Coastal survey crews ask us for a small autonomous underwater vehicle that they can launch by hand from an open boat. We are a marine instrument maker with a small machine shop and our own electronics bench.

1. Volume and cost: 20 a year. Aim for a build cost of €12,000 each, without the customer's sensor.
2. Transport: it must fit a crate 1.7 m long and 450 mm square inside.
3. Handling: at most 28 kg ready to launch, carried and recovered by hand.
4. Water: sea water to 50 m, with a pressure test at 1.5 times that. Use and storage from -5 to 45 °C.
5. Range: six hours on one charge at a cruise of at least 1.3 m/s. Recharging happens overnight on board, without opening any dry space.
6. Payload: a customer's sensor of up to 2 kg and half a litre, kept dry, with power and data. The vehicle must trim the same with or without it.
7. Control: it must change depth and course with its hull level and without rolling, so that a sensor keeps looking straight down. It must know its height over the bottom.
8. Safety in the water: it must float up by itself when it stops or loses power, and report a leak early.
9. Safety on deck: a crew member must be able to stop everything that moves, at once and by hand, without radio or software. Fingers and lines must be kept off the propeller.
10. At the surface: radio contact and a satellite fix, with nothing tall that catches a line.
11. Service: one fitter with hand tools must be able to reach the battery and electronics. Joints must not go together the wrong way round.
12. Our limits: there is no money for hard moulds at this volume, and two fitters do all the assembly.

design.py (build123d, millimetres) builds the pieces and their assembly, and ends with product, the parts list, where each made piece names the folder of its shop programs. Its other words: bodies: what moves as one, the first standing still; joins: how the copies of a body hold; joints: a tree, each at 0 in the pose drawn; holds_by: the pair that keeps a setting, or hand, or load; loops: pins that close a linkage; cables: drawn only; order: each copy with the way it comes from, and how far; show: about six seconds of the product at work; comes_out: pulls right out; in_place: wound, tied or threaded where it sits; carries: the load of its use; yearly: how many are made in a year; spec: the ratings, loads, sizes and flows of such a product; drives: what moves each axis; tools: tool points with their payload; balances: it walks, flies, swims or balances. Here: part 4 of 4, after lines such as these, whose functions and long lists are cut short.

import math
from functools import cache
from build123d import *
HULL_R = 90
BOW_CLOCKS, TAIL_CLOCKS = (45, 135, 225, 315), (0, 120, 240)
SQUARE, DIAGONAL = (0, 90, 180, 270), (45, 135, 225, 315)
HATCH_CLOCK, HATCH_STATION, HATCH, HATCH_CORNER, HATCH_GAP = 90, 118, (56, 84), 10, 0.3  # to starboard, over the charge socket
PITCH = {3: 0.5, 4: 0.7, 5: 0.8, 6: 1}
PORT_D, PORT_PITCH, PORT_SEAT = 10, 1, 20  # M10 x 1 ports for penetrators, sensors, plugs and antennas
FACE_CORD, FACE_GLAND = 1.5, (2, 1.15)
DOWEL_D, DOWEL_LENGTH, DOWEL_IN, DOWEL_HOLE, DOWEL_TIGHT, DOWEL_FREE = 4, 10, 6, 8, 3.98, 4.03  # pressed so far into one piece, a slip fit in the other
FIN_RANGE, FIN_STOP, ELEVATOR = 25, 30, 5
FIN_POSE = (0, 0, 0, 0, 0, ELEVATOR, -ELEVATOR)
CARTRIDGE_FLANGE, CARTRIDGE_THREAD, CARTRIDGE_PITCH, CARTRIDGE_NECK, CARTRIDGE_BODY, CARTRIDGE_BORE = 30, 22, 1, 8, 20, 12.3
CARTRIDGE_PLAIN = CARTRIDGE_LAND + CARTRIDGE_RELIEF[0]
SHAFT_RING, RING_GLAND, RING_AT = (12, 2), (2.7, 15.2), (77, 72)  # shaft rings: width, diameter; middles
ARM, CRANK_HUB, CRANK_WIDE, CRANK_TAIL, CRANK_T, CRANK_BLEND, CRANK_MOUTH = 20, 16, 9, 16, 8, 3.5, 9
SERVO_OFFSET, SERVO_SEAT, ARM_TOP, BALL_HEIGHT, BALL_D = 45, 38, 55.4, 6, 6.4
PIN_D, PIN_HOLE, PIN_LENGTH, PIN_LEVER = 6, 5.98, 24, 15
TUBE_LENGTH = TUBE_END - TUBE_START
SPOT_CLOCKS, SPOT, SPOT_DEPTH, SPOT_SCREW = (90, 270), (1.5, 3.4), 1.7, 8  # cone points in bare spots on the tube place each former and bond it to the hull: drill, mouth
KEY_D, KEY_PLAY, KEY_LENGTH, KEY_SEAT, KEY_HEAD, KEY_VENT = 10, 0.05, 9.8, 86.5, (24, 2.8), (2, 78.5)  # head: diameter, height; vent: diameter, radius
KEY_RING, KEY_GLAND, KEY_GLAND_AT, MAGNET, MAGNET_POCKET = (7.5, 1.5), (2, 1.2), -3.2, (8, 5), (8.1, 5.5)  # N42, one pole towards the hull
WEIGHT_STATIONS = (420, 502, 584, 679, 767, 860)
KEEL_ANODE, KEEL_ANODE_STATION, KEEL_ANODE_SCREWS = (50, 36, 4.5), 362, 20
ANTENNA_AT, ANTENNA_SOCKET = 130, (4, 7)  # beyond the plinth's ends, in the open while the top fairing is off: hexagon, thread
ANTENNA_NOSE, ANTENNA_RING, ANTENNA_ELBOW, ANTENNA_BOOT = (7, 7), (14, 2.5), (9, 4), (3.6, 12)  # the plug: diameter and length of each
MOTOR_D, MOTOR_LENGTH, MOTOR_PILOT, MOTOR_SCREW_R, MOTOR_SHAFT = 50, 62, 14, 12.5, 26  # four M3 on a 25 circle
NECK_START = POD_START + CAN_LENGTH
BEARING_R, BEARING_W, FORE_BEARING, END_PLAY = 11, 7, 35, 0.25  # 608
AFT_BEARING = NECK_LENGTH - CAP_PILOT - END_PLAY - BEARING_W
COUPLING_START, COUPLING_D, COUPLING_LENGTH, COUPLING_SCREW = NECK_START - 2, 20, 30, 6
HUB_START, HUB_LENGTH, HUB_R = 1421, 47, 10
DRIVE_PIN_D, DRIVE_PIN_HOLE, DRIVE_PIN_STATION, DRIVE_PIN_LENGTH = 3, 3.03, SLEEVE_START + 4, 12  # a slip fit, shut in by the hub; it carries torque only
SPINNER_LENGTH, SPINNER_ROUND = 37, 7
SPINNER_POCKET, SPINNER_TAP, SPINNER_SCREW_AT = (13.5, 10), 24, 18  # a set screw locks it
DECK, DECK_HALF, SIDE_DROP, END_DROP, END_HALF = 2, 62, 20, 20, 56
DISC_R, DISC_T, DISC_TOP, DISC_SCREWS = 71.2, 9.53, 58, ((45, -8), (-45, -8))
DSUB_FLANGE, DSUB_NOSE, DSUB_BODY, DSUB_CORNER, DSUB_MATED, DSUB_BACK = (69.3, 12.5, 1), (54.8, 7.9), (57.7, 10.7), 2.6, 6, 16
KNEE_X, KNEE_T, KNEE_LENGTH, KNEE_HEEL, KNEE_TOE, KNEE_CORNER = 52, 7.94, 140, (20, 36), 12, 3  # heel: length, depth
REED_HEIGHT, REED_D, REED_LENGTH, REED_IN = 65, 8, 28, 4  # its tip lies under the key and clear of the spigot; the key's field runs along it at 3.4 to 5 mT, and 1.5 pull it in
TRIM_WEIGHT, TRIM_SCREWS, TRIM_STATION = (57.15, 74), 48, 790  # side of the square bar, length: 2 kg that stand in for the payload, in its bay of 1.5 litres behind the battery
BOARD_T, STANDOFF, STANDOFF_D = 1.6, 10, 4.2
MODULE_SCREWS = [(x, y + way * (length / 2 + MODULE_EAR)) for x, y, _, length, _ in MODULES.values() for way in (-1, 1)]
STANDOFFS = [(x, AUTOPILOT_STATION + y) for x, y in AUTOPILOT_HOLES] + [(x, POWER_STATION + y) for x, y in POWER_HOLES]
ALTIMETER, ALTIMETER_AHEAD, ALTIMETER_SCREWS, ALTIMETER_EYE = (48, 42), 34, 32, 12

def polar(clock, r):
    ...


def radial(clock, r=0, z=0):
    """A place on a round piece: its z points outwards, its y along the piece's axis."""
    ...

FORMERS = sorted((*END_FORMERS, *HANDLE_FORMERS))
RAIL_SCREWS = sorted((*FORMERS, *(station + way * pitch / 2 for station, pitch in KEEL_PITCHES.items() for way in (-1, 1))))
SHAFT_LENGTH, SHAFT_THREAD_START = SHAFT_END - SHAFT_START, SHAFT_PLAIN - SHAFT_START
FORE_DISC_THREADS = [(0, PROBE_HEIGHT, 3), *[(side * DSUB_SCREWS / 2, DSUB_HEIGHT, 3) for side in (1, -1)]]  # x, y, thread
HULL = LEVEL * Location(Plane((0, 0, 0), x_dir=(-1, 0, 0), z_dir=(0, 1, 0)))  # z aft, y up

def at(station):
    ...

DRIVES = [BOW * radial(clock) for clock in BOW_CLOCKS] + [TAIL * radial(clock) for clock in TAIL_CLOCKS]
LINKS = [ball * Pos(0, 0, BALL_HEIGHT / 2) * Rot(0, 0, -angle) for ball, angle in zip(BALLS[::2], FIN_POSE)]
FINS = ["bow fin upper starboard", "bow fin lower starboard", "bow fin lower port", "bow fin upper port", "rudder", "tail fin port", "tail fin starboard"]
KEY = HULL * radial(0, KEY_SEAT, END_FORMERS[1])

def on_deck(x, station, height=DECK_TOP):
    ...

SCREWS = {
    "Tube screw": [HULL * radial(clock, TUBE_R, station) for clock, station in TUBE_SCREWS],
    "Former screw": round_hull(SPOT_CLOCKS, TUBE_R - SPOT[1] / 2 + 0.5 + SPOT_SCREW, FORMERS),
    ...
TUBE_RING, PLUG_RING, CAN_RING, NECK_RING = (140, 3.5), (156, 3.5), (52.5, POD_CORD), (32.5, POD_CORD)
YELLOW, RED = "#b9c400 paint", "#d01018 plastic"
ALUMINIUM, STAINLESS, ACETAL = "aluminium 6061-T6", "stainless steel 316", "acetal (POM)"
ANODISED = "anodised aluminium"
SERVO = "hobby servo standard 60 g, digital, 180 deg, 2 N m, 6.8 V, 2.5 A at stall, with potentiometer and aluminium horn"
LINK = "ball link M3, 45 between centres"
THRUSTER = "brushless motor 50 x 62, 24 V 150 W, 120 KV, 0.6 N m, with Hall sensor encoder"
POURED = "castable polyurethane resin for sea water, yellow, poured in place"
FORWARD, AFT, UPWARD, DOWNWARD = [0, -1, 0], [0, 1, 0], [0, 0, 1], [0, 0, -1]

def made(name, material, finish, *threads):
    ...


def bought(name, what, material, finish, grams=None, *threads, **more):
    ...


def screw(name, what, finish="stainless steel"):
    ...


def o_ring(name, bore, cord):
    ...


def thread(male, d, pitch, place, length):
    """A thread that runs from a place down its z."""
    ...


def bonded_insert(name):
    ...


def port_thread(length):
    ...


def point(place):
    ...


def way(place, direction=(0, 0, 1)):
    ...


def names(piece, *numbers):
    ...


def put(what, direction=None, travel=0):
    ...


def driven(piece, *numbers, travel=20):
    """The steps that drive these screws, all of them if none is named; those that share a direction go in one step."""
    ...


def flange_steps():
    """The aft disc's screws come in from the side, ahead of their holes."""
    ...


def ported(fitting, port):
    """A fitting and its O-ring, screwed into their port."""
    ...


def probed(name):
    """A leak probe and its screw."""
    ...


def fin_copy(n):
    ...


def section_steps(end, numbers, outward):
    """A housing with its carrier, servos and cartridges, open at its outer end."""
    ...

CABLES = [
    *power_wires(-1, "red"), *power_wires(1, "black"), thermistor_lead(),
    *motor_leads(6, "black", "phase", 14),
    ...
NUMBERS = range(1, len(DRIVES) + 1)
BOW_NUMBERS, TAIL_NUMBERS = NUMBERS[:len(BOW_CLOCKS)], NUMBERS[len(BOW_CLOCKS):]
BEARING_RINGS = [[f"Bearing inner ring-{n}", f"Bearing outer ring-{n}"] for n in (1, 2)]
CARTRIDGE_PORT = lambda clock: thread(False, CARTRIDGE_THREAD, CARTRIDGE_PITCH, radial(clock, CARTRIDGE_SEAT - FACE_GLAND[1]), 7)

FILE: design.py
CLINCHED = names("Standoff", *range(1, len(STANDOFFS) + 1)) + names("Clinch nut", *range(1, len(MODULE_SCREWS) + 1))
PAYLOAD_SEAT, DISC_NUTS = names("Payload nut", 1, 2), names("Disc nut", 1, 2)
MODULE_COPIES = ["Inertial unit-1", "Satellite receiver-1", "Radio modem-1", "Motor driver-1"]


def pose(climb, port):
    """Fin angles that push the bow up or to port, and the stern the other way, without rolling the hull."""
    angles = (climb + port, climb - port, -climb - port, -climb + port, -port, climb + port / 2, -climb + port / 2)
    return {name: angle - drawn for name, angle, drawn in zip(FINS, angles, FIN_POSE)}


product = {
    "name": "Autonomous underwater vehicle (AUV)",
    "yearly": 20,
    "balances": True,
    "pieces": {
        **made("Nose cap", "resin", YELLOW), **made("Hatch", "resin", YELLOW), **made("Tail cone", "resin", YELLOW),
        **made("Buoyancy block", "foam", "grey plastic"),  # rigid closed-cell PVC, 200 kg/m3, for 200 m
        **made("Guard", "PA12", YELLOW), **made("Handle", "PA12", YELLOW), **made("Bow fin", "PA12", YELLOW), **made("Tail fin", "PA12", YELLOW),
        **made("Propeller", "PA12", RED), **made("Propeller sleeve", STAINLESS, "stainless steel"), **made("Spinner", ACETAL, RED, thread(False, 6, 1, Pos(0, 0, SPINNER_TAP), SPINNER_TAP - SPINNER_POCKET[1])),
        **made("Side fairing", "ASA", YELLOW), **made("Top fairing", "ASA", YELLOW), **made("Belly fairing", "ASA", YELLOW),
        **made("Bow housing", ALUMINIUM, YELLOW, *map(CARTRIDGE_PORT, BOW_CLOCKS)), **made("Tail housing", ALUMINIUM, YELLOW, *map(CARTRIDGE_PORT, TAIL_CLOCKS)),
        **made("Bow bulkhead", ALUMINIUM, ANODISED), **made("Tail bulkhead", ALUMINIUM, ANODISED), **made("Middle tube", ALUMINIUM, ANODISED),
        **made("End former", ALUMINIUM, ANODISED), **made("Fore handle former", ALUMINIUM, ANODISED), **made("Aft handle former", ALUMINIUM, ANODISED), **made("Ballast rail", ALUMINIUM, ANODISED), **made("Ballast weight", STAINLESS, "black paint"),
        **made("Magnet key", ALUMINIUM, YELLOW),
        **made("Fin cartridge", ALUMINIUM, YELLOW, thread(True, CARTRIDGE_THREAD, CARTRIDGE_PITCH, Pos(0, 0, -CARTRIDGE_PLAIN), CARTRIDGE_NECK - CARTRIDGE_PLAIN)),
        **made("Fin shaft", STAINLESS, "stainless steel"), **made("Fin crank", ALUMINIUM, "aluminium"), **made("Servo mount", ALUMINIUM, "aluminium"),
        **made("Bow carrier", ALUMINIUM, "aluminium"), **made("Tail carrier", ALUMINIUM, "aluminium"),
        **made("Motor housing", ALUMINIUM, ANODISED), **made("Shaft housing", ALUMINIUM, ANODISED), **made("Seal cap", ALUMINIUM, ANODISED), **made("Lantern ring", ACETAL, "white plastic"),
        **made("Propeller shaft", STAINLESS, "stainless steel", thread(True, 6, 1, Pos(0, 0, SHAFT_LENGTH), SHAFT_LENGTH - SHAFT_THREAD_START - 3)),
        **made("Tray", "aluminium 5052-H32", "aluminium"), **made("Altimeter bracket", "aluminium 5052-H32", ANODISED),
        **made("Fore disc", ACETAL, "white plastic", *[thread(False, d, PITCH[d], Pos(x, y, DISC_T), DISC_T) for x, y, d in FORE_DISC_THREADS]),
        **made("Aft disc", ALUMINIUM, "aluminium"), **made("Tray knee", ALUMINIUM, "aluminium"),
        **made("Battery cradle", "PA12", "grey plastic"), **made("Trim weight", "brass C360", "brass"),
        **made("Autopilot board", "FR4", "green"), **made("Power board", "FR4", "green"),
        **bought("Servo case", SERVO, "pa6, glass-filled", "black plastic", 58.8),
        **bought("Servo output", SERVO, "aluminium", "blue anodised aluminium", 4, thread(False, 3, 0.5, Pos(ARM, 0, ARM_TOP - SERVO_SEAT), 4.5)),
        **bought("Ball link", LINK, "pa6, glass-filled", "black plastic", 3), **bought("Link ball", LINK, "brass", "brass", 0.8),
        **bought("Fin bush", "flanged plain bush 12 x 14 x 9, flange 20, acetal, bore E10 once pressed in", ACETAL, "dark grey plastic", 0.73),
        **bought("Circlip", "shaft circlip DIN 471 12 x 1, groove 11.5 x 1.1", "stainless spring steel 301", "stainless steel", 0.5, flexible=True),
        **bought("Seal circlip", "bore circlip DIN 472 22 x 1, groove 23 x 1.1", "stainless spring steel 301", "stainless steel", 1.01, flexible=True),
        **bought("Motor stator", THRUSTER, "aluminium, silicon steel and copper", "black anodised aluminium", 340, *[thread(False, 3, 0.5, Pos(*polar(clock, MOTOR_SCREW_R)), 6) for clock in DIAGONAL]),
        **bought("Motor rotor", THRUSTER, "steel with neodymium magnets", "steel", 190),
        **bought("Coupling", "flexible beam coupling 20 x 30, bores 8 and 8, 2 N m", "aluminium 7075-T6", "aluminium", 20, *[thread(False, 4, 0.7, radial(0, COUPLING_D / 2, z), 6) for z in (COUPLING_SCREW, COUPLING_LENGTH - COUPLING_SCREW)]),
        "Bearing inner ring": {"bought": "BEARING 608"}, "Bearing outer ring": {"bought": "BEARING 608"},
        **bought("Lip seal", "rotary shaft seal 8 x 22 x 7, PTFE lip, stainless spring, 10 bar", "rubber", "black rubber", 5),
        **o_ring("Tube O-ring", *TUBE_RING), **o_ring("Bulkhead O-ring", *PLUG_RING), **o_ring("Motor housing O-ring", *CAN_RING), **o_ring("Shaft housing O-ring", *NECK_RING),
        **o_ring("Seal cap O-ring", 2 * BEARING_R + 0.5, FACE_CORD), **o_ring("Port O-ring", PORT_D + 0.5, FACE_CORD),
        **o_ring("Fin shaft O-ring", *SHAFT_RING), **o_ring("Cartridge O-ring", CARTRIDGE_THREAD + 0.5, FACE_CORD), **o_ring("Key O-ring", *KEY_RING),
        **bought("Carrier grommet", "cable grommet for an 18 hole in 5 plate", "rubber EPDM", "black rubber", 1), **bought("Eye grommet", "cable grommet for a 40 hole in 5 plate", "rubber EPDM", "black rubber", 2.5),
        **bought("Tray grommet", "cable grommet for a 20 hole in 2 plate", "rubber EPDM", "black rubber", 1),
        **bought("Harness socket", "D-sub panel socket, 37 pins, 5 A, crimp contacts", "tinned steel and PBT", "steel", 15),
        **bought("Harness plug", "D-sub plug, 37 pins, 5 A, crimp contacts", "tinned steel and PBT", "steel", 14),
        **bought("Jack post", "D-sub jack post M3, hexagon 5 x 6, stud 8", "brass", "nickel", 1.1, thread(True, 3, 0.5, Pos(0, 0), 8), thread(False, 3, 0.5, Pos(0, 0, DSUB_MATED), 5)),
        **bought("Satellite antenna", "active GNSS patch antenna 12 x 12 x 6, with solder pads for its lead", "ceramic", "grey plastic", 5),
        **bought("Radio antenna", "helical antenna 868 MHz, 34 x 7 x 5, with solder pads for its lead", "PA6", "black plastic", 3),
        **bought("Antenna socket", "pressure-proof coaxial bulkhead socket M10 x 1, 50 ohm, with its lead", STAINLESS, "stainless steel", 9, port_thread(ANTENNA_SOCKET[1]),
                 thread(False, ANTENNA_NOSE[0], 0.5, Pos(0, 0, ANTENNA_SOCKET[0]), ANTENNA_NOSE[1] + 1)),
        **bought("Antenna plug", "pressure-proof coaxial elbow plug, 50 ohm, with O-ring and knurled lock ring M7 x 0.5, moulded on a lead with a bare end", STAINLESS, "stainless steel", 6,
                 thread(True, ANTENNA_NOSE[0], 0.5, Pos(0, 0), ANTENNA_NOSE[1])),
        **bought("Antenna potting", POURED, "polyurethane resin", YELLOW, 8), **bought("Sonar window", POURED, "polyurethane resin", YELLOW, 10),
        **bought("Charge socket", "subsea bulkhead connector, 8 pins, 5 A each, M10 x 1, with dummy plug", STAINLESS, "stainless steel", 35, port_thread(7)),
        **bought("Relief valve", "subsea pressure relief valve M10 x 1, opens outwards at 0.35 bar", ALUMINIUM, "black anodised aluminium", 12, port_thread(7)),
        **bought("Depth sensor", "pressure sensor 0 to 10 bar, 3.3 V, I2C, M10 x 1", STAINLESS, "stainless steel", 18, port_thread(7)),
        **bought("Penetrator", "potted cable penetrator M10 x 1 for a 4 cable, 30 bar", ALUMINIUM, "red anodised aluminium", 8, port_thread(7)),
        **bought("Phase connector", "pressure-proof bulkhead connector M10 x 1, 3 pins, 20 A, with its lead and the keyed plug on the motor's lead", ALUMINIUM, "red anodised aluminium", 20, port_thread(7)),
        **bought("Hall connector", "pressure-proof bulkhead connector M10 x 1, 8 pins, 2 A, with its lead and the keyed plug on the motor's lead", ALUMINIUM, "blue anodised aluminium", 18, port_thread(7)),
        **bought("Vent plug", "vent and vacuum test plug M10 x 1", ALUMINIUM, "blue anodised aluminium", 5, port_thread(7)),
        **bought("Anode", "zinc button anode 19 x 10, for M5", "zinc", "zinc", 18),  # threads, screw seats and the tube's spots are masked in anodising, so the screws bond hull, formers and rail to both anodes
        **bought("Keel anode", "zinc plate anode 50 x 36 x 4.5, with a steel core tapped M4", "zinc", "zinc", 55, *[thread(False, 4, 0.7, Pos(0, side * KEEL_ANODE_SCREWS / 2), KEEL_ANODE[2]) for side in (-1, 1)]),
        **bought("Altimeter", "echo sounder altimeter 48 x 42, 5 V 0.5 W, serial, 300 m", "aluminium and polyurethane", "black plastic", 135, *[thread(False, 3, 0.5, Pos(side * ALTIMETER_SCREWS / 2, 0), 8) for side in (-1, 1)]),
        "Key magnet": {"bought": f"MAGNET {MAGNET[0]}x{MAGNET[1]}"},
        **bought("Reed switch", "reed switch, normally open, 100 V 0.5 A, pull-in 10 to 15 AT (1.5 mT at most), M8 barrel with lock nut", "PA6", "black plastic", 6, thread(True, REED_D, 1.25, Pos(0, 0), REED_IN)),
        **bought("Leak probe", "leak sensor probe 12 x 8, 3.3 V", "FR4", "blue plastic", 1),
        **bought("Battery", "lithium-ion battery pack 6S6P, 22 V 20.5 Ah, 450 Wh, with protection board and its thermistor, and a second, insulated 10k thermistor on a lead", "cells in shrink sleeve", "blue plastic", 2500),
        **bought("Inertial unit", "inertial sensor with compass, 5 V 0.5 W, serial", "aluminium", "orange anodised aluminium", 45),
        **bought("Satellite receiver", "GNSS receiver module, 5 V 0.3 W, serial, coaxial antenna socket", "ABS", "black plastic", 20),
        **bought("Radio modem", "radio modem 868 MHz, 5 V 1 W, serial, coaxial antenna socket", "aluminium", "grey anodised aluminium", 35),
        **bought("Motor driver", "brushless motor controller 12 to 30 V, 20 A, Hall inputs, reversible", "aluminium", "black anodised aluminium", 80),
        # screws that have no spring washer go in with a thread lock that is safe on plastics
        **screw("Stop pin", f"ISO2338 {PIN_D}x{PIN_LENGTH}"), **screw("Drive pin", f"ISO2338 {DRIVE_PIN_D}x{DRIVE_PIN_LENGTH}"),
        **screw("Mount dowel", f"ISO2338 {DOWEL_D}x{DOWEL_LENGTH}"), **screw("Carrier dowel", f"ISO2338 {DOWEL_D}x{DOWEL_LENGTH}"),
        **bought("Former screw", f"set screw with cone point ISO 4027 M4 x {SPOT_SCREW}, socket 2", STAINLESS, "stainless steel", 0.55, thread(True, 4, 0.7, Pos(0, 0), SPOT_SCREW - 1.5)),
        **screw("Propeller washer", "ISO7089 M6"), **screw("Propeller nut", "ISO7040 M6"),
        **screw("Flange screw", "ISO4762 M3x12"), **screw("Knee screw", "ISO4762 M4x16"), **screw("Deck screw", "ISO7380 M4x10"),
        **screw("Disc screw", "ISO4762 M5x16"), **bought("Disc washer", "large washer ISO7093 M5, 15 x 1", STAINLESS, "stainless steel", 1.2), "Disc nut": {"bought": "CLINCH M5"},
        "Standoff": {"bought": f"STANDOFF M3x{STANDOFF}"}, "Clinch nut": {"bought": "CLINCH M3"}, "Payload nut": {"bought": "CLINCH M5"}, "Cradle insert": {"bought": "INSERT M4x6"},
        **bonded_insert("Guard insert"), **bonded_insert("Hatch insert"),
        **screw("Tube screw", "ISO7380 M4x8"), **screw("Bulkhead screw", "ISO10642 M4x10"), **screw("Rail screw", "ISO10642 M4x8"), **screw("Motor screw", "ISO10642 M3x10"),
        **screw("Cover screw", "ISO10642 M4x8", YELLOW), **screw("Fairing screw", "ISO10642 M4x8", YELLOW), **screw("Handle screw", "ISO10642 M5x10", YELLOW),
        **screw("Guard screw", "ISO10642 M3x8", YELLOW), **screw("Fin screw", "ISO10642 M3x8", YELLOW), **screw("Hatch screw", "ISO10642 M3x8", YELLOW),
        **screw("Servo screw", "ISO7380 M4x10"), **screw("Servo spring washer", "DIN137 M4"), **screw("Link screw", "ISO7380 M3x10"), **screw("Crank screw", "ISO4026 M4x5"), **screw("Coupling screw", "ISO4026 M4x6"), **screw("Spinner screw", "ISO4026 M3x6"),
        **screw("Mount screw", "ISO4762 M4x12"), **screw("Carrier screw", "ISO4762 M4x12"), **screw("Pod screw", "ISO4762 M4x12"), **screw("Cap screw", "ISO4762 M3x12"), **screw("Anode screw", "ISO4762 M5x16"),
        **screw("Bracket screw", "ISO7380 M4x8"), **screw("Altimeter screw", "ISO7380 M3x8"), **screw("Cradle screw", "ISO7380 M4x8"), **screw("Cradle spring washer", "DIN137 M4"), **screw("Trim screw", "ISO4762 M5x65"), **screw("Trim spring washer", "DIN137 M5"),
        **screw("Board screw", "ISO7380 M3x6"), **screw("Module screw", "ISO7380 M3x6"), **screw("Probe screw", "ISO7380 M3x10"), **screw("Sump screw", "ISO7380 M3x6"), **screw("Plug screw", "ISO4762 M3x5"),
    },
    "bodies": {
        "hull": ["Middle tube-1"],
        **{name: [fin_copy(n), f"Fin shaft-{n}", f"Circlip-{n}", f"Fin screw-{n}", f"Fin crank-{n}", f"Crank screw-{n}", f"Link ball-{2 * n - 1}", f"Link screw-{2 * n - 1}"] for n, name in zip(NUMBERS, FINS)},
        **{f"horn {n}": [f"Servo output-{n}", f"Link ball-{2 * n}", f"Link screw-{2 * n}"] for n in NUMBERS},
        **{f"link {n}": [f"Ball link-{n}"] for n in NUMBERS},
        "propeller": ["Propeller-1", "Propeller sleeve-1", "Spinner-1", "Spinner screw-1", "Propeller nut-1", "Propeller washer-1", "Drive pin-1", "Propeller shaft-1", "Coupling-1", "Motor rotor-1", *names("Coupling screw", 1, 2), *names("Bearing inner ring", 1, 2)],
        "key": ["Magnet key-1", "Key magnet-1", "Key O-ring-1"],
    },
    "joins": [
        *[[former, "Middle tube-1", "glue"] for former in names("End former", 1, 2) + ["Fore handle former-1", "Aft handle former-1"]],  # epoxy, wicked in all round, carries them and locks their set screws; these only touch (0.03 N m: tighter, they press the seal bores oval), and the rail holds the formers square until it has cured
        *[[f"Fin bush-{2 * n - k}", f"Fin cartridge-{n}", "press"] for n in NUMBERS for k in (0, 1)],
        *[[f"Stop pin-{2 * n - k}", f"Servo mount-{n}", "press"] for n in NUMBERS for k in (0, 1)],
        *[[f"Mount dowel-{n}", f"Servo mount-{n}", "press"] for n in NUMBERS],
        *[[f"Carrier dowel-{n}", "Bow housing-1" if n < 3 else "Tail housing-1", "press"] for n in range(1, 5)],
        *[[f"Bearing inner ring-{n}", "Propeller shaft-1", "press"] for n in (1, 2)],
        *[[f"Lip seal-{n}", "Seal cap-1", "press"] for n in (1, 2)],
        *[[fastener, "Tray-1", "press"] for fastener in CLINCHED + PAYLOAD_SEAT + DISC_NUTS],  # clinched: the sheet flows into their grooves
        *[[f"Cradle insert-{n}", f"Battery cradle-{(n + 1) // 2}", "press"] for n in range(1, 5)],  # knurled, and melted in
        *[[f"Guard insert-{n}", "Tail cone-1", "glue"] for n in range(1, 5)],
        *[[piece, "Nose cap-1", "glue"] for piece in ("Hatch insert-1", "Hatch insert-2", "Sonar window-1")],
        *[[piece, "Handle-1", "glue"] for piece in ("Satellite antenna-1", "Radio antenna-1", "Antenna potting-1")],
        ["Buoyancy block-1", "Tail cone-1", "glue"],
        ["Propeller sleeve-1", "Propeller-1", "glue"],  # epoxy fills the play round it and at its flats
        ["Key magnet-1", "Magnet key-1", "glue"],  # the epoxy covers it against the sea
    ],
    "joints": [  # a fin's range is the controller's, and its crank meets the stop pins 5 degrees beyond; horns and links go only as far as their fin, and a link's ends are balls
        *[{"name": name, "type": "hinge", "on": "hull", "moves": name, "at": point(drive * Pos(0, 0, HULL_R)), "axis": way(drive), "range": [-FIN_RANGE - drawn, FIN_RANGE - drawn]} for name, drive, drawn in zip(FINS, DRIVES, FIN_POSE)],
        *[{"name": f"horn {n}", "type": "hinge", "on": "hull", "moves": f"horn {n}", "at": point(drive * Pos(0, SERVO_OFFSET, ARM_TOP)), "axis": way(drive)} for n, drive in zip(NUMBERS, DRIVES)],
        *[{"name": f"link {n}", "type": "hinge", "on": name, "moves": f"link {n}", "at": point(link), "axis": way(link)} for n, name, link in zip(NUMBERS, FINS, LINKS)],
        {"name": "propeller", "type": "hinge", "on": "hull", "moves": "propeller", "at": point(at(NECK_START + AFT_BEARING)), "axis": FORWARD},  # positive drives ahead
        {"name": "key", "type": "slide", "on": "hull", "moves": "key", "at": point(KEY), "axis": UPWARD, "range": [0, KEY_LENGTH + 2], "comes_out": True, "holds_by": ["Key O-ring-1", "End former-2"]},
    ],
    "loops": [{"between": [f"link {n}", f"horn {n}"], "at": point(link * Pos(0, SERVO_OFFSET)), "axis": way(link)} for n, link in zip(NUMBERS, LINKS)],
    "drives": [
        *[{"joint": name, "by": [f"Servo case-{n}", f"Servo output-{n}"], "rated": 0.65, "peak": 2, "speed": 300} for n, name in zip(NUMBERS, FINS)],
        {"joint": "propeller", "by": ["Motor stator-1", "Motor rotor-1"], "rated": 0.6, "peak": 1.2, "speed": 13200},
    ],
    "tools": [{"on": "Tray-1", "at": point(on_deck(0, TRIM_STATION, DECK - TRIM_WEIGHT[0] / 2)), "payload_kg": 2}],  # under the deck, in exchange for the trim weight
    "cables": CABLES,
    "order": [  # each lead is plugged in while its ends can still be reached, which these steps leave out
        put("Middle tube-1"),
        put("Fore handle former-1", FORWARD, 340), put("End former-1", FORWARD, 50), put("Aft handle former-1", AFT, 150), put("End former-2", AFT, 50), *driven("Former screw"),
        *ported("Antenna socket-1", "receiver"), *ported("Antenna socket-2", "radio"),
        *section_steps("Tail", TAIL_NUMBERS, AFT),
        {"group": "shaft", "steps": [put("Propeller shaft-1"), put(BEARING_RINGS[0], FORWARD, 40), put(BEARING_RINGS[1], AFT, 170)]},
        {"group": "seals", "steps": [put("Seal cap-1"), put("Lip seal-1", AFT, 26), put("Lantern ring-1", AFT, 22), put("Lip seal-2", AFT, 22), put("Seal circlip-1", AFT, 10)]},
        {"group": "shaft line", "steps": [
            put("Shaft housing-1"), put("@shaft", AFT, 90), put("Seal cap O-ring-1", AFT, 160), put("@seals", AFT, 160), *driven("Cap screw"), put("Shaft housing O-ring-1", FORWARD, 15)]},
        {"group": "pod", "steps": [
            put("Motor housing-1"), put(["Motor stator-1", "Motor rotor-1"], FORWARD, 180), *driven("Motor screw"), put("Coupling-1", AFT, 25), *driven("Coupling screw", 1, travel=40),
            put("@shaft line", AFT, 45), *driven("Pod screw", 5, 6, 7, 8), *driven("Coupling screw", 2), *ported("Vent plug-2", "access")]},
        {"group": "tail closure", "steps": [
            put("Tail bulkhead-1"), put("Bulkhead O-ring-3", FORWARD, 30), put("Bulkhead O-ring-4", FORWARD, 30), *ported("Phase connector-1", "phase"), *ported("Hall connector-1", "hall"), *probed("pod leak"),
            put("Motor housing O-ring-1", AFT, 30), put("@pod", AFT, 30), *driven("Pod screw", 1, 2, 3, 4), put("Anode-1", AFT, 15), *driven("Anode screw")]},
        {"group": "stern", "steps": [put("@Tail section"), put("@tail closure", AFT, 45), *driven("Bulkhead screw", 5, 6, 7, 8)]},
        {"group": "battery", "steps": [put("Battery cradle-1"), put(names("Cradle insert", 1, 2), UPWARD, 10), put("Battery-1", AFT, 30)]},
        {"group": "aft cradle", "steps": [put("Battery cradle-2"), put(names("Cradle insert", 3, 4), UPWARD, 10)]},
        {"group": "cradled battery", "steps": [put("@battery"), put("@aft cradle", AFT, 30)]},
        {"group": "fore disc", "steps": [put("Fore disc-1"), *probed("fore leak"), put("Harness socket-1", FORWARD, 20), put(names("Jack post", 1, 2), FORWARD, 15)]},
        {"group": "aft disc", "steps": [put("Aft disc-1"), put("Reed switch-1", FORWARD, 35), *probed("aft leak"), put(names("Tray knee", 1, 2), FORWARD, 20), *driven("Knee screw")]},
        {"group": "tray", "steps": [
            put("Tray-1"), put(CLINCHED, DOWNWARD, 15), put(PAYLOAD_SEAT, UPWARD, 10), put(DISC_NUTS, AFT, 10), put("Tray grommet-1", UPWARD, 12),
            put("@aft disc", AFT, KNEE_LENGTH + 10), *driven("Deck screw"), put("@fore disc", FORWARD, 20), put(names("Disc washer", 1, 2), FORWARD, 10), *driven("Disc screw"),
            put("@cradled battery", DOWNWARD, 30), put(names("Cradle spring washer", 1, 2, 3, 4), UPWARD, 10), *driven("Cradle screw"),
            put("Trim weight-1", DOWNWARD, 30), put(names("Trim spring washer", 1, 2), DOWNWARD, 10), *driven("Trim screw", travel=70),
            put(["Autopilot board-1", "Power board-1"], UPWARD, 15), *driven("Board screw"), put(MODULE_COPIES, UPWARD, 15), *driven("Module screw")]},
        {"group": "stern and tray", "steps": [put("@stern"), put("@tray", FORWARD, 20), *flange_steps()]},
        put("@stern and tray", AFT, TUBE_LENGTH), *driven("Tube screw", *range(7, 13)),
        *section_steps("Bow", BOW_NUMBERS, FORWARD),
        {"group": "altimeter", "steps": [put("Altimeter bracket-1"), put("Altimeter-1", DOWNWARD, 50), *driven("Altimeter screw")]},
        {"group": "bow closure", "steps": [
            put("Bow bulkhead-1"), put("Bulkhead O-ring-1", AFT, 30), put("Bulkhead O-ring-2", AFT, 30), *ported("Charge socket-1", "socket"), *ported("Depth sensor-1", "depth"),
            *ported("Penetrator-1", "altimeter"), *ported("Relief valve-1", "relief"), *ported("Vent plug-1", "vent"), *ported("Vent plug-3", "payload"),
            put("@altimeter", FORWARD, 20), *driven("Bracket screw")]},
        {"group": "bow", "steps": [put("@Bow section"), put("@bow closure", FORWARD, 45), *driven("Bulkhead screw", 1, 2, 3, 4)]},
        put("Harness plug-1", FORWARD, 50), *driven("Plug screw"), put("@bow", FORWARD, 50), *driven("Tube screw", *range(1, 7)),
        {"group": "keel", "steps": [put("Ballast rail-1"), put(["Keel anode-1", *names("Ballast weight", *range(1, len(WEIGHT_STATIONS) + 1))], UPWARD, 20),
                                    *driven("Rail screw", *[n + 1 for n, station in enumerate(RAIL_SCREWS) if station not in FORMERS])]},
        put("@keel", DOWNWARD, 30), *driven("Rail screw", *[RAIL_SCREWS.index(station) + 1 for station in FORMERS]),
        # each plug's lead is pushed up a leg by its bare end and soldered to its antenna, and the potting covers that joint
        {"group": "handle", "steps": [put("Handle-1"), put(["Satellite antenna-1", "Radio antenna-1"], UPWARD, 15), {"put": ["Antenna potting-1"], "in_place": "poured"}]},
        put("@handle", UPWARD, 40), *driven("Handle screw"), put(names("Antenna plug", 1, 2), UPWARD, 12),
        put("Belly fairing-1", DOWNWARD, 30), put("Top fairing-1", UPWARD, 80), put("Side fairing-1", [-1, 0, 0], 60), put("Side fairing-2", [1, 0, 0], 60), *driven("Fairing screw"),

        {"group": "nose", "steps": [put("Nose cap-1"), {"put": ["Sonar window-1"], "in_place": "poured"}, *[put(f"Hatch insert-{n + 1}", way(place), 12) for n, place in enumerate(SCREWS["Hatch screw"])]]},
        put("@nose", FORWARD, 90), put("Hatch-1", way(HULL * radial(HATCH_CLOCK)), 20), *driven("Hatch screw"),
        {"group": "cone", "steps": [put("Tail cone-1"), put("Buoyancy block-1", FORWARD, 200), *[put(f"Guard insert-{n + 1}", way(place), 10) for n, place in enumerate(SCREWS["Guard screw"])]]},
        put("@cone", AFT, 430), *driven("Cover screw"), put("Guard-1", AFT, 210), *driven("Guard screw"),
        {"group": "propeller", "steps": [put("Propeller-1"), put("Propeller sleeve-1", FORWARD, 50)]},
        put("Drive pin-1", way(at(0) * Rot(0, 90, 0)), 12), put("@propeller", AFT, 70), put("Propeller washer-1", AFT, 25), put("Propeller nut-1", AFT, 25), put("Spinner-1", AFT, 25), *driven("Spinner screw", travel=10),
        *[put(fin_copy(n), way(drive), 50) for n, drive in zip(NUMBERS, DRIVES)], *driven("Fin screw"),
        {"group": "key", "steps": [put("Magnet key-1"), put("Key magnet-1", DOWNWARD, 10), put("Key O-ring-1", DOWNWARD, 12)]},
        put("@key", UPWARD, 20),
    ],
    "show": [
        {"move": {"propeller": 720, **pose(-FIN_RANGE, 0)}, "seconds": 1.2, "steady": True},  # dive
        {"move": {"propeller": 1620, **pose(FIN_RANGE, 0)}, "seconds": 1.5, "steady": True},  # climb
        {"move": {"propeller": 2340, **pose(0, FIN_RANGE)}, "seconds": 1.2, "steady": True},  # turn to port
        {"move": {"propeller": 3240, **pose(0, -FIN_RANGE)}, "seconds": 1.5, "steady": True},  # turn to starboard
        {"move": {"propeller": 3600, **dict.fromkeys(FINS, 0)}, "seconds": 0.6, "steady": True},
    ],
    "carries": [{"on": ["Handle-1"], "newtons": 250, "way": UPWARD}],
    "spec": {
        "size": [None, HUB_START + HUB_LENGTH + SPINNER_LENGTH, None],
        "grams": 24800,
        "depth_m": 50, "ip": 68, "volts": 22, "watts": 70, "run_hours": 6, "use": "outdoor, sea water", "celsius": [-5, 45], "rpm": 2200,
    },
}
